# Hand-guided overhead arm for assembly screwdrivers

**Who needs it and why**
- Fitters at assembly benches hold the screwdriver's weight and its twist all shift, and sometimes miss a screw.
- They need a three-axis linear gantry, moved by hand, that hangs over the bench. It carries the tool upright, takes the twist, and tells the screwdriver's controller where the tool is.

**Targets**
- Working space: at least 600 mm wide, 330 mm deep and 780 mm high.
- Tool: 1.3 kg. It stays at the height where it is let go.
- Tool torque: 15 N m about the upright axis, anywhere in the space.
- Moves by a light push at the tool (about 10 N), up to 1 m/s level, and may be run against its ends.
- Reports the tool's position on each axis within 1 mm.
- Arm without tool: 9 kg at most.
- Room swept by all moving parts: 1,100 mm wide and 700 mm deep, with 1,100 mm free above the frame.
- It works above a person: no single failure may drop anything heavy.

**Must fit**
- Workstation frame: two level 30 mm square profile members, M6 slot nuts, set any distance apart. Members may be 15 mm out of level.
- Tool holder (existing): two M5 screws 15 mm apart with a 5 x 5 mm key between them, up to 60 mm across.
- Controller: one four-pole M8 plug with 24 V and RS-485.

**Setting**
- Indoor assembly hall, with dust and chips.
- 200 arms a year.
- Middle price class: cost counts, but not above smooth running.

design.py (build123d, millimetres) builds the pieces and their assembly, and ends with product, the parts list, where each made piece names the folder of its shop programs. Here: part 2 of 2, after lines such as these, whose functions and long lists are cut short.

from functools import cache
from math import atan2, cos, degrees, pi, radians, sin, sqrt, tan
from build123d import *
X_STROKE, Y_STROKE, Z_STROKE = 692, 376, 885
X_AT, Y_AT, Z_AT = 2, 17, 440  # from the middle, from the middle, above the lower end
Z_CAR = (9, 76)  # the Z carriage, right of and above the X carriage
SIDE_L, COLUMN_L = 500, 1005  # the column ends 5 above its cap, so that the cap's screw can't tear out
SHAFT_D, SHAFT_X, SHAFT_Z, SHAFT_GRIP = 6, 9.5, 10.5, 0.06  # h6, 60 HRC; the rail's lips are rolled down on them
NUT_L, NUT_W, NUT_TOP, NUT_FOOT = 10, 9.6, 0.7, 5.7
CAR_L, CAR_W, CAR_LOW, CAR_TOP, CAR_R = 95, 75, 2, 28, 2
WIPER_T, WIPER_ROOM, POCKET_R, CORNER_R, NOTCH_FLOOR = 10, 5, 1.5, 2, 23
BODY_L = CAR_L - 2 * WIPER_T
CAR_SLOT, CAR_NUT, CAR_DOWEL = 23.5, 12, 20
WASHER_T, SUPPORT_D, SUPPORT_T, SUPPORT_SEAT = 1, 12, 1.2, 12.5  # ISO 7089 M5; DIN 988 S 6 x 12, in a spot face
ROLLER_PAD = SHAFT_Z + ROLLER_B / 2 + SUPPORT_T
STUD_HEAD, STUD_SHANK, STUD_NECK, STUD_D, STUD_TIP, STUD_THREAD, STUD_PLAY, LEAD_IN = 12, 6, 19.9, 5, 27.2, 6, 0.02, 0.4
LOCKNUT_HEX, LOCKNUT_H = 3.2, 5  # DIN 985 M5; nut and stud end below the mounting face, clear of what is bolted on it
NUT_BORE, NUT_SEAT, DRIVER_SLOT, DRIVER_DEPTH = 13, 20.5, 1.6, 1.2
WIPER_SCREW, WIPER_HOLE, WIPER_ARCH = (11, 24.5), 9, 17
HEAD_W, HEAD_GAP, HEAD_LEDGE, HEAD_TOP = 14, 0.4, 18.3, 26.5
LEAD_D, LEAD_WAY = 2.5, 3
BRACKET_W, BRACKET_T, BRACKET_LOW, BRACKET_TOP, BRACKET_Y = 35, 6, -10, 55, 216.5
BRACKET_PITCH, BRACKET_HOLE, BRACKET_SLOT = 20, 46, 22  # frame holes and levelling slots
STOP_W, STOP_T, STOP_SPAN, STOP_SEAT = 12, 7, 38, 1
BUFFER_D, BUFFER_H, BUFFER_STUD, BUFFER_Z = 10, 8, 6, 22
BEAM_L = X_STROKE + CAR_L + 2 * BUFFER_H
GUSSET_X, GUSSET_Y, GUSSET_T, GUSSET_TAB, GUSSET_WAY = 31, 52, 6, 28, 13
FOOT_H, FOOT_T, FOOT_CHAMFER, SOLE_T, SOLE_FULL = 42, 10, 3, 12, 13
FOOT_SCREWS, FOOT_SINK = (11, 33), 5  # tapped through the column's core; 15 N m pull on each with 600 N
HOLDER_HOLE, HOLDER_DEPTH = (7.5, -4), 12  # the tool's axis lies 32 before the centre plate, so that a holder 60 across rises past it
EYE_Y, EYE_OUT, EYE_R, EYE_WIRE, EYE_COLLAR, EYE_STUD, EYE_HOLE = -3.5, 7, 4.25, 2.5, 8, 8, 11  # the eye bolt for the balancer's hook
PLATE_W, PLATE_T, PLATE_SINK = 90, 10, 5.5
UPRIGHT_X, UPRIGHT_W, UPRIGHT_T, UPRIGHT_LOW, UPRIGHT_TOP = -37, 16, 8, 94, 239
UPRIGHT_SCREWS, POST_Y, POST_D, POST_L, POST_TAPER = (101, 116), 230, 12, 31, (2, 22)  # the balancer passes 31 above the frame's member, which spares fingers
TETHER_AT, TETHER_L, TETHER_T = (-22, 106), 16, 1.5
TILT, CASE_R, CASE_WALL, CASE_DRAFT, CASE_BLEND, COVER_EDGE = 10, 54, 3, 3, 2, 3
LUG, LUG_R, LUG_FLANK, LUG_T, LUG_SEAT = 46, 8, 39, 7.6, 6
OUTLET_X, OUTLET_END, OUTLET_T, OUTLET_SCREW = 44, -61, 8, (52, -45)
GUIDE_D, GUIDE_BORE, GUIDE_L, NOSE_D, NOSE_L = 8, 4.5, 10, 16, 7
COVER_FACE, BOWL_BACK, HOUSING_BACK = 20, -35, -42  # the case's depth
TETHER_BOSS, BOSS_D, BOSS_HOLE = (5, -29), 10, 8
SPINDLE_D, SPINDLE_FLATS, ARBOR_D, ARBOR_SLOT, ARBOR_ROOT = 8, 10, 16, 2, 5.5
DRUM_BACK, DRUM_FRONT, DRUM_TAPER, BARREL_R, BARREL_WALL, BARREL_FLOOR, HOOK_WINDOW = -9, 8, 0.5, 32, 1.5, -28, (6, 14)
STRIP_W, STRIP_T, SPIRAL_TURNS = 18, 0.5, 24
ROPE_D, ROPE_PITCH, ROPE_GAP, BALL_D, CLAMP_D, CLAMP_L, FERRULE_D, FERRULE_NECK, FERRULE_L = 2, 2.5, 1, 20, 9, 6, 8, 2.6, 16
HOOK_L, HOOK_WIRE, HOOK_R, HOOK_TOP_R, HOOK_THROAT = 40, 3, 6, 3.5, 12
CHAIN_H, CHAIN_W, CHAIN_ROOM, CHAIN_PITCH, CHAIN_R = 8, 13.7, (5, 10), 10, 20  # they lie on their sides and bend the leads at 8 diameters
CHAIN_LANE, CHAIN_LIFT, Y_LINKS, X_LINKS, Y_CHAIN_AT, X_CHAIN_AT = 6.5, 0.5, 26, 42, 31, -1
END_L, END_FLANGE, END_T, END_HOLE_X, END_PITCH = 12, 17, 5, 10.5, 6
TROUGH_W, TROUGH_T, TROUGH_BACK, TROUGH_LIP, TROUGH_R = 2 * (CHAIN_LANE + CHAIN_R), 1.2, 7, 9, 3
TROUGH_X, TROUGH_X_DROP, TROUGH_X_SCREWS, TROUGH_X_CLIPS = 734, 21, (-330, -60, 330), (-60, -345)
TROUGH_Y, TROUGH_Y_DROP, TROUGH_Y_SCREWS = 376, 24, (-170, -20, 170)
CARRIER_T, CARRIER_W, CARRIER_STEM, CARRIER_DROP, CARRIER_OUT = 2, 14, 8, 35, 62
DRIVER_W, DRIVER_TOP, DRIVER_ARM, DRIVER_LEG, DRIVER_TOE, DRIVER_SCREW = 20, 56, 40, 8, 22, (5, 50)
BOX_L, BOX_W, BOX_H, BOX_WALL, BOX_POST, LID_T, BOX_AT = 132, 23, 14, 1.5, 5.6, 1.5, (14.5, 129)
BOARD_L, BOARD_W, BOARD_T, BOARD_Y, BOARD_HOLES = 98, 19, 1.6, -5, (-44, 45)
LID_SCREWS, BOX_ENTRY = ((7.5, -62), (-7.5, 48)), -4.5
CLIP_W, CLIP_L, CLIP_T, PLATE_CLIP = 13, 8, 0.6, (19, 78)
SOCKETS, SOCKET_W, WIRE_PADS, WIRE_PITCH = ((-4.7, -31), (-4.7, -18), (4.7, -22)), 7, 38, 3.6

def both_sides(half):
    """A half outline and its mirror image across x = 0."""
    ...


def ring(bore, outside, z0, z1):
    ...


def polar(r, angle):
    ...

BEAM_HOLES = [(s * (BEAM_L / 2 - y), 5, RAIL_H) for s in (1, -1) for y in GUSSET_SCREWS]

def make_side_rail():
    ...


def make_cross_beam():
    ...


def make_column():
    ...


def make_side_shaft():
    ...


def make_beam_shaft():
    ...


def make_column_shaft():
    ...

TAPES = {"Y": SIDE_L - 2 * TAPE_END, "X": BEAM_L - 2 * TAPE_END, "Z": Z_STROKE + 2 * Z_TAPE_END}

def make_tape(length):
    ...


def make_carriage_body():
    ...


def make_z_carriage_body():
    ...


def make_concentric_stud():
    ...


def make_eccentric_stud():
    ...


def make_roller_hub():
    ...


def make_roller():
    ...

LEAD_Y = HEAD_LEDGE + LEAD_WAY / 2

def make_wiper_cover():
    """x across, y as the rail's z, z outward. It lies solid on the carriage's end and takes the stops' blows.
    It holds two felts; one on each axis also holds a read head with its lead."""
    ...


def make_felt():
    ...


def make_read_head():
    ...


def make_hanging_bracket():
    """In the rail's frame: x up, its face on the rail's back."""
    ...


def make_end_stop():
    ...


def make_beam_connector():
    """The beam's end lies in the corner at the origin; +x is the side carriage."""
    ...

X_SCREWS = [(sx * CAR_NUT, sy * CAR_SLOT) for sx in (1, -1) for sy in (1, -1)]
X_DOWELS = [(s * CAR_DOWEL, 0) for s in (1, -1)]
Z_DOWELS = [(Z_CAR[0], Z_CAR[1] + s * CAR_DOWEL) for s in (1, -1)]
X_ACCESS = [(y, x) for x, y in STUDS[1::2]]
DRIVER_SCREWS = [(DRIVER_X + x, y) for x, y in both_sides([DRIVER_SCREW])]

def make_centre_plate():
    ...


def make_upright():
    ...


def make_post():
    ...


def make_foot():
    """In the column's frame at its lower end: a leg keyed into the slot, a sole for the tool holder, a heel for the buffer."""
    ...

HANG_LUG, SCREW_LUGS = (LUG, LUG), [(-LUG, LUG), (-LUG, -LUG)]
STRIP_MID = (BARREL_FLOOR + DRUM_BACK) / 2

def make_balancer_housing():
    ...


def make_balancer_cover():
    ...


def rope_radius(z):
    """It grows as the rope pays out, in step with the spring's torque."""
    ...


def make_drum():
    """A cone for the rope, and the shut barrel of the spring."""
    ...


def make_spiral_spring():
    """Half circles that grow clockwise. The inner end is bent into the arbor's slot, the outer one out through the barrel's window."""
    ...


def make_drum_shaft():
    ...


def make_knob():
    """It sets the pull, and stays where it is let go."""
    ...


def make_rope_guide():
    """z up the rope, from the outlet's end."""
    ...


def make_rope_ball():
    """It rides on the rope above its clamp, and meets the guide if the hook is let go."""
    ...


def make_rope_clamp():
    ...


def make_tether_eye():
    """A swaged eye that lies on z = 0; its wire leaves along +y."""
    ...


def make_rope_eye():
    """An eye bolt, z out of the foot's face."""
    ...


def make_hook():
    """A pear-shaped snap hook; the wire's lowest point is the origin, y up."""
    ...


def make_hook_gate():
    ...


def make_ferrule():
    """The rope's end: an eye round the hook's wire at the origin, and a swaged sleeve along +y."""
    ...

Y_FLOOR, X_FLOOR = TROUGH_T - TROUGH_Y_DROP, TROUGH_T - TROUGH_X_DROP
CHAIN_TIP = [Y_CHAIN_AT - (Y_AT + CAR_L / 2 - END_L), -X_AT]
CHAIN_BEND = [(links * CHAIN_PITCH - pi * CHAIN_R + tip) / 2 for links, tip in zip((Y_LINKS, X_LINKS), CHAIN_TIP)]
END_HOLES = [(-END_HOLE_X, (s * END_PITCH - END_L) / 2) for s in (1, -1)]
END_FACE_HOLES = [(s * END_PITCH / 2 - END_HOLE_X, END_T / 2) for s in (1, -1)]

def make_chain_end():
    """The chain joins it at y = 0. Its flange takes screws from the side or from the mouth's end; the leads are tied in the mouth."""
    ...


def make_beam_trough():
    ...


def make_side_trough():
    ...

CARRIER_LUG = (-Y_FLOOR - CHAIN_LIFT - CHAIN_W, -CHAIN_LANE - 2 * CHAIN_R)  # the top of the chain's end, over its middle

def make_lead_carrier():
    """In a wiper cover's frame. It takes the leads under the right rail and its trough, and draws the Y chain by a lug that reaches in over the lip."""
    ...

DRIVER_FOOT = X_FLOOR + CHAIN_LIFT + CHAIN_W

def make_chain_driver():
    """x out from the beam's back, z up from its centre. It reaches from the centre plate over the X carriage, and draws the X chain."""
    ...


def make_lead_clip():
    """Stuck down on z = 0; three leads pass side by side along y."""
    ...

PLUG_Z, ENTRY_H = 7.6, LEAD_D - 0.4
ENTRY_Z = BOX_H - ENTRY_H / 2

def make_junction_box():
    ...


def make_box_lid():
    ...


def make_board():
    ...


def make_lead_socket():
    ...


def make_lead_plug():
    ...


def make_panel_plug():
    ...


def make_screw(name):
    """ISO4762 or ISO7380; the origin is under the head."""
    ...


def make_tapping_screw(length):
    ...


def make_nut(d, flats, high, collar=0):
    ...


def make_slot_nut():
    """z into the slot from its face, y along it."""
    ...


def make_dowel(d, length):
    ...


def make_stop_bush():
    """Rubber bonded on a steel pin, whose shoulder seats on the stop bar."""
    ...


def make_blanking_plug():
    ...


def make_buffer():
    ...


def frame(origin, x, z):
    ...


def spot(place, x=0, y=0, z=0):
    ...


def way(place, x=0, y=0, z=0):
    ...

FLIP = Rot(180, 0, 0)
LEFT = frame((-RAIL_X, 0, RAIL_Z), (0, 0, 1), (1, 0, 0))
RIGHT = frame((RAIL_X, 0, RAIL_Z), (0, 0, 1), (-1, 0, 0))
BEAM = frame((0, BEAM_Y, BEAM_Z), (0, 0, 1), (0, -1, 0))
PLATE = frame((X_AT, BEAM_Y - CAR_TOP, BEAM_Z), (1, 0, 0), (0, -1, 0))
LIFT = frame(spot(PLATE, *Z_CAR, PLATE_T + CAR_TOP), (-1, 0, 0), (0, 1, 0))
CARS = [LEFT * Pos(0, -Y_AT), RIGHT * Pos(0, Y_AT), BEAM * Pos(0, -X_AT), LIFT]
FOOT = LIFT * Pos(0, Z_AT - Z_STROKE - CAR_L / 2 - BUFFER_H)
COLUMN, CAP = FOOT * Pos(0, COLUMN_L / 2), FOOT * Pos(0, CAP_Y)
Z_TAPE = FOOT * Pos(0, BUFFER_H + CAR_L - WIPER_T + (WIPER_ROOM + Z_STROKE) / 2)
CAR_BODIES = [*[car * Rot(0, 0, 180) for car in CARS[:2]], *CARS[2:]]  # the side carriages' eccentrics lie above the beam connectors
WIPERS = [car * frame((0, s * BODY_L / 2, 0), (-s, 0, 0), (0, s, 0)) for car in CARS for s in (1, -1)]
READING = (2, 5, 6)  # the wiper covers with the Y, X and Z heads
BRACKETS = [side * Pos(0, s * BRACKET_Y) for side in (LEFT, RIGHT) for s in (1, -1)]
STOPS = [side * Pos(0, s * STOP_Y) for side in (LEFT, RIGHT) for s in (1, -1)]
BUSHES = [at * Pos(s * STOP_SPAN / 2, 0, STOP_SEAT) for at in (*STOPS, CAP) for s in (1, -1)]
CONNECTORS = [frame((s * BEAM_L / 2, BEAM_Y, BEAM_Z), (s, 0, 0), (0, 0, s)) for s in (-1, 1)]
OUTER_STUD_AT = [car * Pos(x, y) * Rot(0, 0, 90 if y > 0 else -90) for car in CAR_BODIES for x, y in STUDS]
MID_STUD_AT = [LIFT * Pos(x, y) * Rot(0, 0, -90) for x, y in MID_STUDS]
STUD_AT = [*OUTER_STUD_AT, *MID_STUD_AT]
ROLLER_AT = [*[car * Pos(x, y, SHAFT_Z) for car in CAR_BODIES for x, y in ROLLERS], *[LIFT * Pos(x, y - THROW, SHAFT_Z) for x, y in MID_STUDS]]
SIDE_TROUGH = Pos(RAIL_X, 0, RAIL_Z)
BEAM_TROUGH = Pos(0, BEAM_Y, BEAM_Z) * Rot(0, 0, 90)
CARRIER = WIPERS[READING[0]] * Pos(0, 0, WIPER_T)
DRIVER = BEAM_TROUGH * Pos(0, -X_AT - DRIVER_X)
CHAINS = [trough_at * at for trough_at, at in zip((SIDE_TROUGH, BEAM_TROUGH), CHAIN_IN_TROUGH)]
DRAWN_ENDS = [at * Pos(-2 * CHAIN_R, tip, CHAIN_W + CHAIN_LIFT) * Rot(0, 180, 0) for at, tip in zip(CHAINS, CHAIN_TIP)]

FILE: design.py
CHAIN_SCREWS = [*[at * Pos(x, y, -TROUGH_T) * FLIP for at in CHAINS for x, y in END_HOLES],
                *[DRAWN_ENDS[0] * Pos(x, -END_L - CARRIER_T, z) * Rot(90, 0, 0) for x, z in END_FACE_HOLES],
                *[DRAWN_ENDS[1] * Pos(x, y, -CARRIER_T) * FLIP for x, y in END_HOLES]]
JBOX = SIDE_TROUGH * Pos(*BOX_AT, Y_FLOOR)
BOARD = JBOX * Pos(0, BOARD_Y, BOX_POST)
PLUG = JBOX * frame((0, BOX_L / 2, PLUG_Z), (1, 0, 0), (0, 1, 0))
CLIPS = [PLATE * Pos(*PLATE_CLIP) * FLIP, *[BEAM_TROUGH * Pos(TROUGH_W - CLIP_W / 2 - 3, y, X_FLOOR) for y in TROUGH_X_CLIPS],
         CARRIER * Pos(CARRIER_DROP, -CARRIER_OUT / 2, CARRIER_T)]

UPRIGHT = PLATE * Pos(UPRIGHT_X, 0, PLATE_T) * Rot(0, 0, 90)
POST = PLATE * Pos(UPRIGHT_X, POST_Y, PLATE_T + UPRIGHT_T)
CASE = POST * Pos(0, 0, POST_L + LUG_SEAT) * Rot(0, 0, TILT) * Pos(-LUG, -LUG)
GUIDE = CASE * frame((OUTLET_X, OUTLET_END, 0), (1, 0, 0), (0, 1, 0))
TETHER_EYES = [CASE * Pos(*TETHER_BOSS, HOUSING_BACK) * Rot(0, 0, -TILT) * FLIP, PLATE * Pos(*TETHER_AT) * Rot(0, 0, -90) * FLIP]
EYE = FOOT * Pos(0, EYE_Y, -FOOT_T) * Rot(0, 180, 0)
HOOK_PIVOT = EYE * Pos(0, EYE_R, EYE_OUT)
ROPE_RUN = Vector(spot(GUIDE, z=-NOSE_L)) - HOOK_PIVOT.position
ROPE_LEAN = degrees(atan2(-ROPE_RUN.X, ROPE_RUN.Z))
# Unhooked, the rope runs in until its ball meets the guide. At work the hook is in the foot's eye, the one place on the column
# that stays below the outlet over the whole stroke, and ball, clamp and ferrule travel with it
HOOK = HOOK_PIVOT * Rot(0, 0, ROPE_LEAN) * Pos(0, -(HOOK_WIRE + EYE_WIRE) / 2 - 0.05)
FERRULE = HOOK * Pos(0, HOOK_L)
CLAMP = FERRULE * Pos(0, FERRULE_NECK + FERRULE_L + ROPE_GAP) * Rot(-90, 0, 0)
BALL = CLAMP * Pos(0, 0, CLAMP_L + ROPE_GAP + BALL_D / 2)

# Slot nuts, with z into their slots
BRACKET_NUTS = [at * Pos(0, s * BRACKET_PITCH / 2) for at in BRACKETS for s in (1, -1)]
CONNECTOR_NUTS = [car * Pos(-CAR_SLOT, s * CAR_NUT, CAR_TOP) * FLIP for car in CARS[:2] for s in (1, -1)]
TROUGH_NUTS = [*[RIGHT * Pos(0, y) for y in TROUGH_Y_SCREWS], *[BEAM * Pos(0, y) for y in TROUGH_X_SCREWS]]
PLATE_NUTS = [car * Pos(y, x, CAR_TOP) * FLIP for car in CARS[2:] for x, y in X_SCREWS]
NUTS = [*BRACKET_NUTS, *STOPS, *CONNECTOR_NUTS, *TROUGH_NUTS, *PLATE_NUTS]

if __name__ == "__main__":
    side_rail, side_shaft, beam_shaft, column_shaft = make_side_rail(), make_side_shaft(), make_beam_shaft(), make_column_shaft()
    body, wiper, felt, head = make_carriage_body(), make_wiper_cover(), make_felt(), make_read_head()
    roller, hub, concentric, eccentric = make_roller(), make_roller_hub(), make_concentric_stud(), make_eccentric_stud()
    support, washer, locknut = ring(STUD_SHANK + 0.1, SUPPORT_D, 0, SUPPORT_T), ring(5.3, 10, 0, WASHER_T), make_nut(5, 8, LOCKNUT_HEX, LOCKNUT_H)
    bracket, stop, buffer, connector, slot_nut = make_hanging_bracket(), make_end_stop(), make_buffer(), make_beam_connector(), make_slot_nut()
    clip, socket, plug, box_screw = make_lead_clip(), make_lead_socket(), make_lead_plug(), make_tapping_screw(6.5)
    dowel, bush, blanking_plug, chain_end, tether_eye = make_dowel(4, 12), make_stop_bush(), make_blanking_plug(), make_chain_end(), make_tether_eye()
    SCREWS = {"Slot screw": "ISO7380 M5x12", "Trough screw": "ISO7380 M5x8", "Plate screw": "ISO4762 M5x10", "Wiper screw": "ISO7380 M3x16",
              "Carrier screw": "ISO7380 M3x18", "Upright screw": "ISO7380 M5x16", "Hanging screw": "ISO4762 M6x50", "Stop screw": "ISO4762 M5x16",
              "Cap screw": "ISO4762 M5x20", "Foot screw": "ISO4762 M5x20", "Beam screw": "ISO7380 M5x20", "Driver screw": "ISO7380 M4x10", "Tether screw": "ISO7380 M4x8"}
    screw = {name: make_screw(size) for name, size in {**SCREWS, "Case screw": "ISO7380 M4x12", "Outlet screw": "ISO7380 M4x16"}.items()}
    assembly = Compound(children=[
        *[at * side_rail for at in (LEFT, RIGHT)],  # Side rail
        BEAM * make_cross_beam(),  # Cross beam
        COLUMN * make_column(),  # Column
        *[at * Pos(s * SHAFT_X, 0, SHAFT_Z) * side_shaft for at in (LEFT, RIGHT) for s in (1, -1)],  # Side shaft
        *[BEAM * Pos(s * SHAFT_X, 0, SHAFT_Z) * beam_shaft for s in (1, -1)],  # Beam shaft
        *[COLUMN * Pos(s * SHAFT_X, 0, SHAFT_Z) * column_shaft for s in (1, -1)],  # Column shaft
        RIGHT * make_tape(TAPES["Y"]),  # Y tape
        BEAM * make_tape(TAPES["X"]),  # X tape
        Z_TAPE * make_tape(TAPES["Z"]),  # Z tape
        *[at * bracket for at in BRACKETS],  # Hanging bracket
        *[at * stop for at in STOPS],  # End stop
        CAP * stop,  # Top cap
        *[at * bush for at in BUSHES],  # Stop bush
        *[at * Pos(0, -BUFFER_Z) * Rot(0, -90, 0) * buffer for at in CONNECTORS],  # Buffer
        FOOT * Pos(0, 0, BUFFER_Z) * Rot(-90, 0, 0) * buffer,  # Buffer
        *[at * body for at in CAR_BODIES[:3]],  # Carriage body
        LIFT * make_z_carriage_body(),  # Z carriage body
        *[at * roller for at in ROLLER_AT],  # Roller
        *[at * hub for at in ROLLER_AT],  # Roller inner ring
        *[at * Pos(0, 0, ROLLER_PAD - SUPPORT_T) * support for at in STUD_AT],  # Support washer
        *[at * concentric for at in OUTER_STUD_AT[::2]],  # Concentric stud
        *[at * eccentric for at in (*OUTER_STUD_AT[1::2], *MID_STUD_AT)],  # Eccentric stud
        *[at * Pos(0, 0, NUT_SEAT) * washer for at in STUD_AT],  # Washer M5
        *[at * Pos(0, 0, NUT_SEAT + WASHER_T) * locknut for at in STUD_AT],  # Locknut
        *[at * wiper for at in WIPERS],  # Wiper cover
        *[at * turn * felt for at in WIPERS for turn in (Pos(), Pos(0, 0, WIPER_ROOM) * Rot(0, 180, 0))],  # Felt
        *[WIPERS[k] * head for k in READING],  # Read head
        *[at * Pos(x, y, WIPER_T) * screw["Wiper screw"] for k, at in enumerate(WIPERS) if k != READING[0] for x, y in both_sides([WIPER_SCREW])],  # Wiper screw
        *[CARRIER * Pos(x, y, CARRIER_T) * screw["Carrier screw"] for x, y in both_sides([WIPER_SCREW])],  # Carrier screw
        *[at * connector for at in CONNECTORS],  # Beam connector
        PLATE * make_centre_plate(),  # Centre plate
        *[PLATE * Pos(x, y, z) * dowel for holes, z in ((X_DOWELS, -5), (Z_DOWELS, PLATE_T - 7)) for x, y in holes],  # Dowel
        *[PLATE * Pos(x, y, PLATE_T) * blanking_plug for x, y in X_ACCESS],  # Blanking plug
        FOOT * make_foot(),  # Foot
        *[at * slot_nut for at in NUTS],  # Slot nut
        *[at * Pos(0, 0, -grip) * FLIP * screw["Slot screw"] for nuts, grip in ((BRACKET_NUTS, BRACKET_T), (CONNECTOR_NUTS, GUSSET_T)) for at in nuts],  # Slot screw
        *[at * Pos(0, 0, STOP_SEAT - STOP_T) * FLIP * screw["Stop screw"] for at in STOPS],  # Stop screw
        CAP * Pos(0, 0, STOP_SEAT - STOP_T) * FLIP * screw["Cap screw"],  # Cap screw
        *[FOOT * Pos(0, y, FOOT_SINK - FOOT_T) * FLIP * screw["Foot screw"] for y in FOOT_SCREWS],  # Foot screw
        *[BEAM * Pos(0, y, -GUSSET_T) * FLIP * screw["Beam screw"] for y, _, _ in BEAM_HOLES],  # Beam screw
        *[at * Pos(0, 0, -TROUGH_T - WASHER_T) * washer for at in TROUGH_NUTS],  # Washer M5
        *[at * Pos(0, 0, -TROUGH_T - WASHER_T) * FLIP * screw["Trough screw"] for at in TROUGH_NUTS],  # Trough screw
        *[at * Pos(0, 0, PLATE_SINK - PLATE_T) * FLIP * screw["Plate screw"] for at in PLATE_NUTS],  # Plate screw
        UPRIGHT * make_upright(),  # Upright
        *[UPRIGHT * Pos(x, 0, UPRIGHT_T) * screw["Upright screw"] for x in UPRIGHT_SCREWS],  # Upright screw
        POST * make_post(),  # Post
        CASE * make_balancer_housing(),  # Balancer housing
        CASE * make_balancer_cover(),  # Balancer cover
        CASE * Pos(*HANG_LUG, LUG_SEAT) * screw["Hanging screw"],  # Hanging screw
        *[CASE * Pos(x, y, LUG_SEAT) * screw["Case screw"] for x, y in SCREW_LUGS],  # Case screw
        CASE * Pos(*OUTLET_SCREW, OUTLET_T) * screw["Outlet screw"],  # Outlet screw
        CASE * make_drum(),  # Drum
        CASE * make_spiral_spring(),  # Spiral spring
        CASE * make_drum_shaft(),  # Drum shaft
        CASE * Pos(0, 0, COVER_FACE) * make_knob(),  # Knob
        GUIDE * make_rope_guide(),  # Rope guide
        BALL * make_rope_ball(),  # Rope ball
        CLAMP * make_rope_clamp(),  # Rope clamp
        FERRULE * make_ferrule(),  # Ferrule
        HOOK * make_hook(),  # Hook
        HOOK * make_hook_gate(),  # Hook gate
        EYE * make_rope_eye(),  # Rope eye
        *[at * tether_eye for at in TETHER_EYES],  # Tether eye
        *[at * Pos(0, 0, TETHER_T) * screw["Tether screw"] for at in TETHER_EYES],  # Tether screw
        SIDE_TROUGH * make_side_trough(),  # Side trough
        BEAM_TROUGH * make_beam_trough(),  # Beam trough
        CARRIER * make_lead_carrier(),  # Lead carrier
        DRIVER * make_chain_driver(),  # Chain driver
        *[PLATE * Pos(x, y, -CARRIER_T) * FLIP * screw["Driver screw"] for x, y in DRIVER_SCREWS],  # Driver screw
        *[at * chain_end for at in (*CHAINS, *DRAWN_ENDS)],  # Chain end
        *[at * box_screw for at in CHAIN_SCREWS],  # Chain screw
        *[at * clip for at in CLIPS],  # Lead clip
        JBOX * make_junction_box(),  # Junction box
        JBOX * Pos(0, 0, BOX_H) * make_box_lid(),  # Box lid
        BOARD * make_board(),  # Board
        *[BOARD * Pos(x, y, BOARD_T) * socket for x, y in SOCKETS],  # Lead socket
        *[BOARD * Pos(x, y, BOARD_T) * plug for x, y in SOCKETS],  # Lead plug
        *[BOARD * Pos(0, y, BOARD_T) * box_screw for y in BOARD_HOLES],  # Board screw
        *[JBOX * Pos(x, y) * end * box_screw for end in (Pos(0, 0, BOX_H + LID_T), Pos(0, 0, -TROUGH_T) * FLIP) for x, y in LID_SCREWS],  # Box screw
        PLUG * make_panel_plug(),  # Panel plug
        PLUG * Pos(0, 0, -BOX_WALL - 2) * make_nut(8, 10, 2),  # Plug nut
    ])

    def copies(name, *spans):
        """copies("Felt", 1, (3, 5)): Felt-1, Felt-3, Felt-4, Felt-5."""
        return [f"{name}-{n}" for span in spans or (1,) for n in (range(span[0], span[1] + 1) if isinstance(span, tuple) else [span])]

    def ones(*names):
        return [f"{name}-1" for name in names]

    def made(name, material, finish, **more):
        return {name: {"folder": name.lower().replace(" ", "_"), "material": material, "finish": finish, **more}}

    def bought(name, material, finish, grams, **more):
        return {"bought": name, "material": material, "finish": finish, "grams": grams, **more}

    def thread(d, start, end, male=False, pitch=None):
        return {"male": male, "d": d, "pitch": pitch or {4: 0.7, 5: 0.8}[d], "from": list(start), "to": list(end)}

    def put(names, direction=None, travel=30):
        return {"put": names, **({"from": list(direction), "travel": travel} if direction else {})}

    # ---- Carriages 0 to 3: left, right, X and Z
    RIDES_ON = ["bridge", "bridge", "saddle", "saddle"]
    SHAFTS = [*copies("Side shaft", (1, 4)), *copies("Beam shaft", 1, 2), *copies("Column shaft", 1, 2)]
    CAR_NUTS = [(13, 14), (15, 16), (23, 26), (27, 30)]
    CAR_ROLLERS = [(1, 4), (5, 8), (9, 12), (13, 18)]
    ROLLER_CAR = [k for k, (first, last) in enumerate(CAR_ROLLERS) for _ in range(first, last + 1)]
    END_SCREWS = [*copies("Wiper screw", (1, 4)), *copies("Carrier screw", 1, 2), *copies("Wiper screw", (5, 14))]

    def carriage_steps(k):
        """The carriage lies open side up: the support washers drop through the lips into their spot faces, and the rollers slide in over them."""
        car, up, (first, last), two = CARS[k], way(CARS[k], z=1), CAR_ROLLERS[k], (2 * k + 1, 2 * k + 2)
        shell, middle = copies("Carriage body", k + 1) if k < 3 else ones("Z carriage body"), range(first + 4, last + 1)
        groups, steps = [], [put(shell), put(copies("Slot nut", CAR_NUTS[k]), way(car, y=1), CAR_L), put(copies("Support washer", (first, last)), way(car, z=-1))]
        steps += [put([f"Roller inner ring-{n}", f"Roller-{n}"], way(car, y=-1), BODY_L) for n in middle]
        steps += [put([f"Roller inner ring-{n}", f"Roller-{n}"], way(CAR_BODIES[k], y=1 if n < first + 2 else -1)) for n in range(first, first + 4)]
        steps += [put(copies("Concentric stud", two) + copies("Eccentric stud", (two[0], two[1] + len(middle))), way(car, z=-1)),
                  put(copies("Washer M5", (first, last)), up), put(copies("Locknut", (first, last)), up)]
        for w in (2 * k, 2 * k + 1):
            inside = copies("Felt", 2 * w + 1, 2 * w + 2) + (copies("Read head", READING.index(w) + 1) if w in READING else [])
            groups.append({"group": f"wiper {w + 1}", "steps": [put(copies("Wiper cover", w + 1)), put(inside, way(WIPERS[w], z=-1))]})
            steps += [put(names, way(WIPERS[w], z=1)) for names in ([f"@wiper {w + 1}"], *([ones("Lead carrier")] if w == READING[0] else []), END_SCREWS[2 * w:2 * w + 2])]
        return [*groups, {"group": f"carriage {k + 1}", "steps": steps}]

    def carriage(k):
        return [name for group in carriage_steps(k) for step in group["steps"] for name in step["put"] if not name.startswith(("@", "Roller-"))]

    def rail_steps(k, name, at, tape):
        return [put([name]), *[put([SHAFTS[2 * k + n]], way(at, x=s)) for n, s in enumerate((1, -1))], *([put(ones(tape), way(at, z=1))] if tape else [])]

    # ---- Rope: 885 mm are 3.2 turns of the drum; column and tool weigh 26 N, which is 1.1 N m. One of its wraps is drawn
    def point(on, at, place, heading):
        return [on, spot(at, *place), way(at, *heading)]

    def on_drum(on, angle):
        z = -ROPE_PITCH * angle / 360
        return point(on, CASE, (*polar(rope_radius(z), angle), z), polar(1, angle - 90))

    rope = [*[on_drum("drum", angle) for angle in range(360, 0, -45)], on_drum("saddle", 0), point("saddle", GUIDE, (0, 0, GUIDE_L), (0, 0, -1)),
            point("saddle", GUIDE * Pos(0, 0, -NOSE_L) * Rot(0, TILT - ROPE_LEAN, 0), (0, 0, 0), (0, 0, -1)),
            point("column", BALL, (0, 0, BALL_D / 2), (0, 0, -1)), point("column", CLAMP, (0, 0, -ROPE_GAP - FERRULE_L / 2), (0, 0, -1))]
    tether = [point("saddle", TETHER_EYES[0], (0, TETHER_L, 2.1), (0, 1, 0)), point("saddle", TETHER_EYES[1], (-1, 2 * TETHER_L + 4, -1.5), (0.35, -1, 0.65)),
              point("saddle", TETHER_EYES[1], (0, TETHER_L, 2.1), (0, -1, 0))]

    # ---- Leads 0 to 2: Y, X and Z. They lie one above the other in the chains, and side by side in the clips
    IN_CLIP = CLIP_T + LEAD_D / 2 + 0.1

    def in_chain(n, moving, fixed, aside=0):
        at, bend, z = CHAINS[n], CHAIN_BEND[n], CHAIN_W / 2 + aside
        return [*[point(moving, at, (-2 * CHAIN_R, CHAIN_TIP[n] - y, z), (0, 1, 0)) for y in (END_L, 0)],
                *[point(fixed, at * Pos(-CHAIN_R, bend), (*polar(CHAIN_R, angle), z), polar(1, angle - 90)) for angle in range(180, -1, -45)],
                *[point(fixed, at, (0, -y, z), (0, -1, 0)) for y in (0, END_L)]]

    def lead(k):
        wiper, level, aside = WIPERS[READING[k]], LEAD_WAY / 2, (1 - k) * LEAD_WAY
        on, drop, out = ("saddle" if k else "bridge"), CARRIER_DROP + aside, CARRIER_OUT + aside
        run = [point(on, wiper, (x, LEAD_Y, level), (1, 0, 0)) for x in (HEAD_W / 2, CAR_W / 2)]
        if k == 0:  # round the carrier's lower edge
            run += [point(on, wiper, (CAR_W / 2 + 10, LEAD_Y - 10, level + 4), (0.1, -1, 0.6)), point(on, CARRIER, (drop + 5, -5, CARRIER_T + 2), (-0.5, -1, 0.2))]
        if k == 1:  # over the X carriage
            run += [point(on, DRIVER, (-7, -DRIVER_W - 6, DRIVER_ARM + 10), (1, 0.6, 0))]
        if k == 2:  # round the centre plate's edge and down its back
            run += [point(on, wiper, (CAR_W / 2 + 10, LEAD_Y + 10, level - 1), (0, 1, -0.1)), point(on, PLATE, (PLATE_W / 2, Z_CAR[1] + 36, -IN_CLIP), (-1, 0, 0)),
                    point(on, CLIPS[0], (11, -34, IN_CLIP), (-1, 0, 0)), *[point(on, CLIPS[0], (0, y, IN_CLIP), (0, 1, 0)) for y in (-23, CLIP_L / 2)],
                    point(on, DRIVER, (-10, 4 - DRIVER_W, DRIVER_TOP + 3), (1, -0.1, -0.6))]
        if k:  # down into the X chain, and on along the trough to the right carriage
            run += [point(on, DRIVER, (CHAIN_LANE, aside - END_L / 2 - 8, z), (0, 0, -1)) for z in (DRIVER_ARM - 10, DRIVER_FOOT - CHAIN_W / 2 + 8)]
            run += [*in_chain(1, "saddle", "bridge", aside), *[point("bridge", at, (aside, -CLIP_L / 2, IN_CLIP), (0, -1, 0)) for at in CLIPS[1:3]],
                    point("bridge", CLIPS[2], (aside + 14, -36, IN_CLIP + 3), (1, -0.9, 0.15)), point("bridge", CARRIER, (drop, CAR_TOP, CARRIER_T + IN_CLIP), (0, -1, 0))]
        flat, mouth_x, mouth_y = CARRIER_T + IN_CLIP, -Y_FLOOR - CHAIN_W / 2, CARRIER_LUG[1]
        run += [*[point("bridge", CARRIER, (drop, y, flat), (0, -1, 0)) for y in (CLIP_L - CARRIER_OUT / 2, 11 - CARRIER_OUT)],
                *[point("bridge", CARRIER, (x, -out, flat), (-1, 0, 0)) for x in (CARRIER_DROP - 11, 12)], point("bridge", CARRIER, (3, -out, flat + 9), (0, 0, 1)),
                point("bridge", CARRIER, ((3 + mouth_x - aside) / 2, (mouth_y - out) / 2, flat + 21 + aside), (mouth_x - aside - 3, mouth_y + out, 0)),
                point("bridge", CARRIER, (mouth_x - aside, mouth_y, flat + 9), (0, 0, -1)),
                *in_chain(0, "bridge", "frame", aside),
                *[point("frame", JBOX, (BOX_ENTRY + aside, y - BOX_L / 2, ENTRY_Z), (0, 1, 0)) for y in (-1, 3 + 6 * (2 - k))]]
        x, y = SOCKETS[2 - k]
        if k == 1:  # over the Z lead's socket
            run.append(point("frame", BOARD, (x, SOCKETS[0][1] + 1, BOARD_T + 4.5), (0, 1, 0)))
        return {"d": LEAD_D, "finish": "grey rubber", "through": [*run, point("frame", BOARD, (x, y - 4.1, BOARD_T + 1.5), (0, 1, 0))]}

    FRONT, BACK, UP, DOWN = (0, -1, 0), (0, 1, 0), (0, 0, 1), (0, 0, -1)
    EXTRUDED, MILLED, SHEET = "aluminium 6063-T6", "aluminium 6061-T6", "galvanised steel DX51D"
    BLUE, SILVER, DARK = "#41418f anodised aluminium", "aluminium", "#4a4946 paint"
    STUD_END = [thread(STUD_D, (0, 0, STUD_TIP), (0, 0, STUD_TIP - STUD_THREAD), True)]
    TRACK_ROLLER = "track roller bearing LFR50/8-6-2Z, double row, 8 x 24 x 11, C0 2.3 kN"
    BALANCER = "spring balancer 1.5 to 3 kg, 1.6 m of 2 mm rope, spiral spring 1.4 N m, self-locking click adjuster with brake, latching spring-break catch"
    BALANCER_PARTS = [*ones("Balancer housing", "Balancer cover", "Drum", "Spiral spring", "Drum shaft", "Knob", "Rope guide", "Outlet screw"), *copies("Case screw", 1, 2)]
    SNAP_HOOK = "snap hook 3 x 43 with wire gate, on a swaged terminal for 2 wire rope"
    product = {
        "name": "SAR15 XYZ suspended torque reaction arm",
        "yearly": 200,
        "pieces": {
            **made("Side rail", EXTRUDED, SILVER, set=True), **made("Cross beam", EXTRUDED, SILVER, set=True), **made("Column", EXTRUDED, SILVER, set=True),
            # Cf53 bar, bought induction-hardened, ground and chromed
            **made("Side shaft", "hardened shaft steel", "steel"), **made("Beam shaft", "hardened shaft steel", "steel"), **made("Column shaft", "hardened shaft steel", "steel"),
            **made("Hanging bracket", MILLED, BLUE), **made("End stop", MILLED, BLUE), **made("Top cap", MILLED, BLUE, folder="end_stop"),
            **made("Carriage body", EXTRUDED, SILVER), **made("Z carriage body", EXTRUDED, SILVER), **made("Wiper cover", MILLED, SILVER), **made("Felt", "felt", "felt"),
            **made("Concentric stud", "alloy steel 42CrMo4", "zinc steel", threads=STUD_END), **made("Eccentric stud", "alloy steel 42CrMo4", "zinc steel", threads=STUD_END),
            **made("Beam connector", MILLED, SILVER), **made("Centre plate", MILLED, BLUE), **made("Upright", "aluminium 7075-T6", BLUE), **made("Post", MILLED, BLUE), **made("Foot", MILLED, BLUE),
            **made("Side trough", SHEET, "zinc steel"), **made("Beam trough", SHEET, "zinc steel"), **made("Lead carrier", SHEET, "zinc steel"), **made("Chain driver", SHEET, "zinc steel"),
            **made("Junction box", "PA12", "grey plastic"), **made("Box lid", "PA12", "grey plastic"), **made("Board", "FR4", "green plastic"),
            **{name: {"bought": size, "finish": "zinc steel"} for name, size in SCREWS.items()},
            **{name: {"bought": "TAPPING 2.2x6.5"} for name in ("Box screw", "Board screw", "Chain screw")},
            "Washer M5": {"bought": "ISO7089 M5"}, "Dowel": {"bought": "ISO2338 4x12"},
            "Locknut": bought("self-locking hexagon nut DIN 985 M5, class 8, with nylon ring", "steel", "zinc steel", 1.2, threads=[thread(STUD_D, (0, 0, 0), (0, 0, LOCKNUT_HEX))]),
            "Support washer": bought("ground support washer DIN 988 S 6 x 12 x 1.2", "spring steel", "steel", 0.8),
            "Roller": bought(TRACK_ROLLER, "bearing steel 100Cr6", "steel", 15), "Roller inner ring": bought(TRACK_ROLLER, "bearing steel 100Cr6", "steel", 5),
            "Slot nut": bought("T-slot nut M5, slot 6", "steel", "zinc steel", 2.6, threads=[thread(5, (0, 0, NUT_TOP), (0, 0, NUT_FOOT))]),
            "Buffer": bought("rubber buffer 10 x 8, stud M4 x 6", "rubber", "black rubber", 2, threads=[thread(4, (0, 0, 0), (0, 0, -BUFFER_STUD), True)]),
            "Stop bush": bought("rubber-covered stop pin 12 x 8, steel core 7, stud M5 x 7, class 10.9", "rubber", "black rubber", 4, threads=[thread(5, (0, 0, 0), (0, 0, -STOP_T), True)]),
            "Blanking plug": bought("ribbed blanking plug for a 13 hole", "TPE", "#41418f plastic", 0.5),

            "Balancer housing": bought(BALANCER, "aluminium A380", DARK, 190, threads=[thread(4, (*TETHER_BOSS, HOUSING_BACK), (*TETHER_BOSS, HOUSING_BACK + BOSS_HOLE))]),
            "Balancer cover": bought(BALANCER, "aluminium A380", DARK, 155), "Drum": bought(BALANCER, "PA6-GF30", "black plastic", 150),
            "Spiral spring": bought(BALANCER, "spring steel", "blackened steel", 213, flexible=True), "Drum shaft": bought(BALANCER, "steel", "blackened steel", 52),
            "Knob": bought(BALANCER, "aluminium A380", "polished aluminium", 65), "Rope guide": bought(BALANCER, "acetal (POM)", "black plastic", 2),
            "Case screw": bought(BALANCER, "steel", "zinc steel", 1.5), "Outlet screw": bought(BALANCER, "steel", "zinc steel", 2),
            "Rope ball": bought("rubber stop ball 20 for 2 wire rope", "rubber", "black rubber", 5), "Rope clamp": bought("rope stop clamp for 2 wire rope", "steel", "zinc steel", 3),
            "Ferrule": bought(SNAP_HOOK, "steel", "blackened steel", 5), "Hook": bought(SNAP_HOOK, "steel", "zinc steel", 5),
            "Hook gate": bought(SNAP_HOOK, "spring steel", "zinc steel", 0.2, flexible=True),
            "Rope eye": bought("eye bolt M4 x 8, eye 6", "stainless steel 304", "steel", 2.5, threads=[thread(4, (0, 0, 0), (0, 0, -EYE_STUD), True)]),
            "Tether eye": bought("swaged eye 4.3 for 2 wire rope", "stainless steel 304", "steel", 1.5),
            **{f"{axis} tape": bought(f"magnetic scale tape 10 x {length}, 2 mm poles, distance-coded reference marks, self-adhesive, with cover strip", "steel", SILVER, round(0.062 * length))
               for axis, length in TAPES.items()},
            "Read head": bought("miniature magnetic linear encoder head 5 V 20 mA, quadrature and reference, 0.1 mm, continuous-flex lead", "plastic", "dark grey plastic", 3),
            "Chain end": bought("end bracket with strain relief for energy chain 5 x 10", "PA6-GF30", "black plastic", 2),
            "Lead clip": bought("self-adhesive cable clip 9.5", "PA6", "grey plastic", 0.3),  # it opens to take the leads and shuts on them; drawn shut
            "Lead socket": bought("JST SM05B-SRSS-TB socket, 5 poles, 1 A", "plastic", "white plastic", 0.1),
            "Lead plug": bought("JST SHR-05V-S plug, 5 poles, 1 A", "plastic", "white plastic", 0.1),
            "Panel plug": bought("M8 panel plug, 4 poles, 30 V 3 A", "brass", "nickel", 6, threads=[thread(8, (0, 0, 0), (0, 0, -7), True, 0.5)]),
            "Plug nut": bought("panel nut M8 x 0.5", "brass", "nickel", 0.6, threads=[thread(8, (0, 0, 0), (0, 0, 2), False, 0.5)]),
        },
        "bodies": {
            "frame": copies("Side rail", 1, 2),
            "bridge": [*ones("Cross beam", "X tape", "Beam trough"), *copies("Beam shaft", 1, 2), *copies("Beam connector", 1, 2), *copies("Buffer", 1, 2), *carriage(0), *carriage(1),
                       *copies("Slot nut", (20, 22)), *copies("Slot screw", (9, 12)), *copies("Beam screw", (1, 4)), *copies("Trough screw", (4, 6)), *copies("Washer M5", (22, 24)),
                       *copies("Lead clip", (2, 4)), *copies("Chain end", 2, 3), *copies("Chain screw", (3, 6))],
            "saddle": [*ones("Centre plate", "Upright", "Post", "Balancer housing", "Balancer cover", "Hanging screw", "Outlet screw", "Rope guide", "Chain driver", "Lead clip"),
                       *carriage(2), *carriage(3), *copies("Dowel", (1, 4)), *copies("Plate screw", (1, 8)), "Chain end-4", *copies("Chain screw", 7, 8),
                       *[copy for name in ("Upright screw", "Case screw", "Driver screw", "Tether eye", "Tether screw", "Blanking plug") for copy in copies(name, 1, 2)]],
            "column": [*ones("Column", "Z tape", "Top cap", "Cap screw", "Foot", "Rope eye", "Hook", "Hook gate", "Ferrule", "Rope clamp", "Rope ball"),
                       *copies("Column shaft", 1, 2), "Buffer-3", *copies("Stop bush", 9, 10), *copies("Foot screw", 1, 2)],
            "drum": ones("Drum"),
            "arbor": ones("Drum shaft", "Spiral spring", "Knob"),
            **{f"roller {n}": copies("Roller", n) for n in range(1, len(ROLLER_AT) + 1)},
        },
        "joins": [  # every machine screw in a tapped hole or slot nut also has medium threadlocker
            *[[shaft, name, "crimp"] for shaft, name in zip(SHAFTS, [name for name in (*copies("Side rail", 1, 2), *ones("Cross beam", "Column")) for _ in range(2)])],
            ["Y tape-1", "Side rail-2", "glue"], ["X tape-1", "Cross beam-1", "glue"], ["Z tape-1", "Column-1", "glue"],
            *[[name, "Centre plate-1", "press"] for name in (*copies("Dowel", (1, 4)), *copies("Blanking plug", 1, 2))],
            # The hook swings 15 degrees in its eye as the column rises, and its gate is sprung; both are drawn fixed
            ["Hook-1", "Rope eye-1", "linked"], ["Ferrule-1", "Hook-1", "linked"], ["Hook gate-1", "Hook-1", "crimp"],
            *[[f"Lead clip-{n + 1}", name, "glue"] for n, name in enumerate(ones("Centre plate", "Beam trough", "Beam trough", "Lead carrier"))],
            *[join for n in (1, 2, 3) for join in ([f"Lead socket-{n}", "Board-1", "solder"], [f"Lead plug-{n}", f"Lead socket-{n}", "press"])],  # the plugs' friction locks part by hand
        ],
        "joints": [  # the eccentric studs turn all round to take out the play; they are drawn as locked by their nuts
            {"name": "Y", "type": "slide", "on": "frame", "moves": "bridge", "at": spot(CARS[1], z=SHAFT_Z), "axis": [0, 1, 0], "range": [-Y_STROKE / 2 - Y_AT, Y_STROKE / 2 - Y_AT]},
            {"name": "X", "type": "slide", "on": "bridge", "moves": "saddle", "at": spot(CARS[2], z=SHAFT_Z), "axis": [1, 0, 0], "range": [-X_STROKE / 2 - X_AT, X_STROKE / 2 - X_AT]},
            {"name": "Z", "type": "slide", "on": "saddle", "moves": "column", "at": spot(LIFT, z=SHAFT_Z), "axis": [0, 0, 1], "range": [-Z_AT, Z_STROKE - Z_AT]},
            {"name": "drum", "type": "hinge", "on": "saddle", "moves": "drum", "at": spot(CASE), "axis": FRONT},
            {"name": "tension", "type": "hinge", "on": "saddle", "moves": "arbor", "at": spot(CASE), "axis": FRONT, "holds_by": ["Knob-1", "Balancer cover-1"]},
            *[{"name": f"roller {n + 1}", "type": "hinge", "on": RIDES_ON[ROLLER_CAR[n]], "moves": f"roller {n + 1}", "at": spot(at), "axis": way(at, z=1)} for n, at in enumerate(ROLLER_AT)],
        ],
        "stops": [
            {"joint": "Y", "at": -Y_STROKE / 2 - Y_AT, "between": ["Wiper cover-1", "Stop bush-1"]}, {"joint": "Y", "at": Y_STROKE / 2 - Y_AT, "between": ["Wiper cover-2", "Stop bush-3"]},
            {"joint": "X", "at": -X_STROKE / 2 - X_AT, "between": ["Wiper cover-5", "Buffer-1"]}, {"joint": "X", "at": X_STROKE / 2 - X_AT, "between": ["Wiper cover-6", "Buffer-2"]},
            {"joint": "Z", "at": -Z_AT, "between": ["Stop bush-9", "Wiper cover-7"]}, {"joint": "Z", "at": Z_STROKE - Z_AT, "between": ["Buffer-3", "Wiper cover-8"]},
        ],
        "drives": [],  # the operator's hand moves all three axes
        "couples": [
            {"follows": "drum", "drive": "Z", "ratio": degrees(1 / rope_radius(0)), "cable": True},  # its mean on the taper
            *[{"follows": f"roller {n + 1}", "drive": "YYXZ"[k], "between": [f"Roller-{n + 1}", SHAFTS[2 * k + (n + (k < 2)) % 2]], "friction": True} for n, k in enumerate(ROLLER_CAR)],
        ],
        "springs": [
            {"copy": "Spiral spring-1", "from": ["arbor", spot(CASE, ARBOR_ROOT, (STRIP_T - ARBOR_SLOT) / 2, STRIP_MID)],
             "to": ["drum", spot(CASE, BARREL_R + BARREL_WALL, (HOOK_WINDOW[0] - STRIP_T) / 2, STRIP_MID)]},
        ],
        # 24 V, 40 mA: from the screwdriver's controller through the M8 plug, which also carries RS-485; 200 mA fuse and reverse diode on the board.
        # 5 V, 140 mA: from the board's regulator, for its counter and clock (35), its line driver (45) and the three read heads (60).
        # The Y, X and Z heads each have a five-core lead (5 V, A, B, reference, 0 V) to a socket on the board. There is no motor or brake.
        # After switching on, each axis is known once it has passed two reference marks, 20 mm at most; until then the board reports no position.
        "cables": [
            {"d": ROPE_D, "finish": "steel", "through": rope},
            {"d": ROPE_D, "finish": "steel", "through": tether},  # the balancer's safety tether, behind its case
            *[lead(k) for k in range(3)],
            # The two bought energy chains, 5 x 10 inside, R20, of 26 and 42 links, which carry the leads; each is drawn as a plain round band
            *[{"d": CHAIN_ROOM[1], "finish": "black plastic", "through": in_chain(n, *on)[1:-1]} for n, on in enumerate((("bridge", "frame"), ("saddle", "bridge")))],
            *[{"d": 0.9, "finish": f"{colour} plastic", "through": [point("frame", PLUG, (x / 3, 0, -7), (0, 0, -1)), point("frame", BOARD, (0.6 * x, WIRE_PADS + 6, BOARD_T + 4), (0, -1, 0)),
                                                                     point("frame", BOARD, (x, WIRE_PADS, BOARD_T), (0, 0, -1))]}
              for x, colour in zip([(k - 1.5) * WIRE_PITCH for k in range(4)], ("brown", "white", "blue", "black"))],
        ],
        "order": [
            *[step for k in range(4) for step in carriage_steps(k)],
            {"group": "left rail", "steps": rail_steps(0, "Side rail-1", LEFT, None)},
            {"group": "right rail", "steps": rail_steps(1, "Side rail-2", RIGHT, "Y tape")},
            {"group": "column", "steps": rail_steps(3, "Column-1", COLUMN, "Z tape")},
            {"group": "saddle", "steps": [
                put(ones("Centre plate")), put(copies("Dowel", 1, 2), BACK), put(copies("Dowel", 3, 4), FRONT), put(["@carriage 3"], BACK), put(copies("Plate screw", (1, 4)), FRONT),
                put(["@carriage 4"], FRONT), put(copies("Plate screw", (5, 8)), BACK), put(ones("Upright"), FRONT), put(copies("Upright screw", 1, 2), FRONT)]},
            {"group": "board", "steps": [put(ones("Board")), put(copies("Lead socket", (1, 3)), UP), *[{"put": [name], "path": [[0, -4, 0], [0, 0, 15]]} for name in copies("Lead plug", (1, 3))]]},
            {"group": "box", "steps": [
                put(ones("Junction box")), put(ones("Plug nut"), UP), put(ones("Panel plug"), BACK),
                *[put(names, UP) for names in (["@board"], copies("Board screw", 1, 2), ones("Box lid"), copies("Box screw", 1, 2))]]},
            {"group": "side trough", "steps": [put(ones("Side trough")), put(["@box"], UP, 60), put(ones("Chain end"), UP, 40), put(copies("Box screw", 3, 4) + copies("Chain screw", 1, 2), DOWN)]},
            {"group": "beam trough", "steps": [put(ones("Beam trough")), put(["Chain end-2", *copies("Lead clip", 2, 3)], UP, 40), put(copies("Chain screw", 3, 4), DOWN)]},
            {"group": "chain driver", "steps": [put(ones("Chain driver")), put(["Chain end-4"], DOWN), put(copies("Chain screw", 7, 8), UP, 70)]},
            *rail_steps(2, "Cross beam-1", BEAM, "X tape"),
            put(["@saddle"], (1, 0, 0), BEAM_L), put(copies("Blanking plug", 1, 2), FRONT, 80), put(copies("Slot nut", (20, 22)), (1, 0, 0), BEAM_L),
            *[step for k, s in enumerate((-1, 1)) for step in (
                {"group": f"beam end {k + 1}", "steps": [put([f"@carriage {k + 1}"]), put(copies("Beam connector", k + 1), (-s, 0, 0)),
                                                         put(copies("Slot screw", 9 + 2 * k, 10 + 2 * k) + copies("Buffer", 1 + k), (-s, 0, 0), 70)]},
                put([f"@beam end {k + 1}"], (s, 0, 0), 60))],
            put(copies("Beam screw", (1, 4)), BACK, 90),
            *[put(names, BACK, 90) for names in (["@beam trough"], copies("Washer M5", (22, 24)), copies("Trough screw", (4, 6)))],
            put(["@chain driver"], UP, 160), put(copies("Driver screw", 1, 2) + ones("Lead clip"), BACK, 90),
            put(["@left rail"], FRONT, SIDE_L), put(["@right rail"], FRONT, SIDE_L), put(copies("Slot nut", (1, 12), (17, 19)), FRONT, SIDE_L + 10),
            put(["@side trough"], BACK, SIDE_L), *[put(names, (1, 0, 0), 80) for names in (copies("Washer M5", (19, 21)), copies("Trough screw", (1, 3)))],
            {"put": ["Chain end-3"], "path": [[0, -5, 0], [0, 0, 80]]}, put(copies("Chain screw", 5, 6) + ["Lead clip-4"], BACK, 220),
            *[put(names, (s, 0, 0), 70) for k, s in enumerate((-1, 1)) for names in (
                copies("Hanging bracket", 2 * k + 1, 2 * k + 2), copies("End stop", 2 * k + 1, 2 * k + 2), copies("Slot screw", (4 * k + 1, 4 * k + 4)), copies("Stop screw", 2 * k + 1, 2 * k + 2))],
            put(copies("Stop bush", (1, 4)), (1, 0, 0)), put(copies("Stop bush", (5, 8)), (-1, 0, 0)),
            put(["@column"], UP, COLUMN_L),
            put(ones("Top cap", "Foot"), FRONT, 50), put([*ones("Cap screw", "Rope eye"), *copies("Foot screw", 1, 2)], FRONT), put(copies("Stop bush", 9, 10), BACK),
            {"put": copies("Buffer", 3), "path": [[0, 0, 10], [0, 30, 0]]},
            *[put(names, FRONT, 90) for names in (ones("Post"), BALANCER_PARTS, ones("Hanging screw"))], *[put(copies(name, 1, 2), BACK, 90) for name in ("Tether eye", "Tether screw")],
            {**put(ones("Hook", "Ferrule"), FRONT), "turn": {"at": spot(HOOK, y=HOOK_R), "axis": FRONT, "angle": -120}}, {"put": ones("Hook gate"), "in_place": "opened"},
            *[put(ones(name), way(CLAMP, z=1)) for name in ("Rope clamp", "Rope ball")],  # they come threaded on the rope, and are slid down it
        ],
        "show": [
            {"move": {"X": -310, "Y": -190, "Z": 220}, "seconds": 1.2}, {"move": {"Z": 10}, "seconds": 0.7}, {"move": {"Z": 220}, "seconds": 0.6},
            {"move": {"X": 320, "Y": 150}, "seconds": 1.4}, {"move": {"Z": 10}, "seconds": 0.7}, {"move": {"Z": 400}, "seconds": 1},
            {"move": {"X": 0, "Y": 0, "Z": 0}, "seconds": 1.1},
        ],
        "tools": [{"on": "Foot-1", "at": spot(FOOT, 0, -SOLE_T, HOLDER_HOLE[1]), "payload_kg": 1.3}],
        "carries": [{"on": ["Foot-1"], "newtons": 13}],
        "stands": False,
        "mounted": copies("Hanging bracket", (1, 4)),
        "spec": {"grams": 8000, "volts": 24, "watts": 1, "loads": [{"joint": "Z", "newton_metres": 15}]},  # the tool's torque, about the column
    }
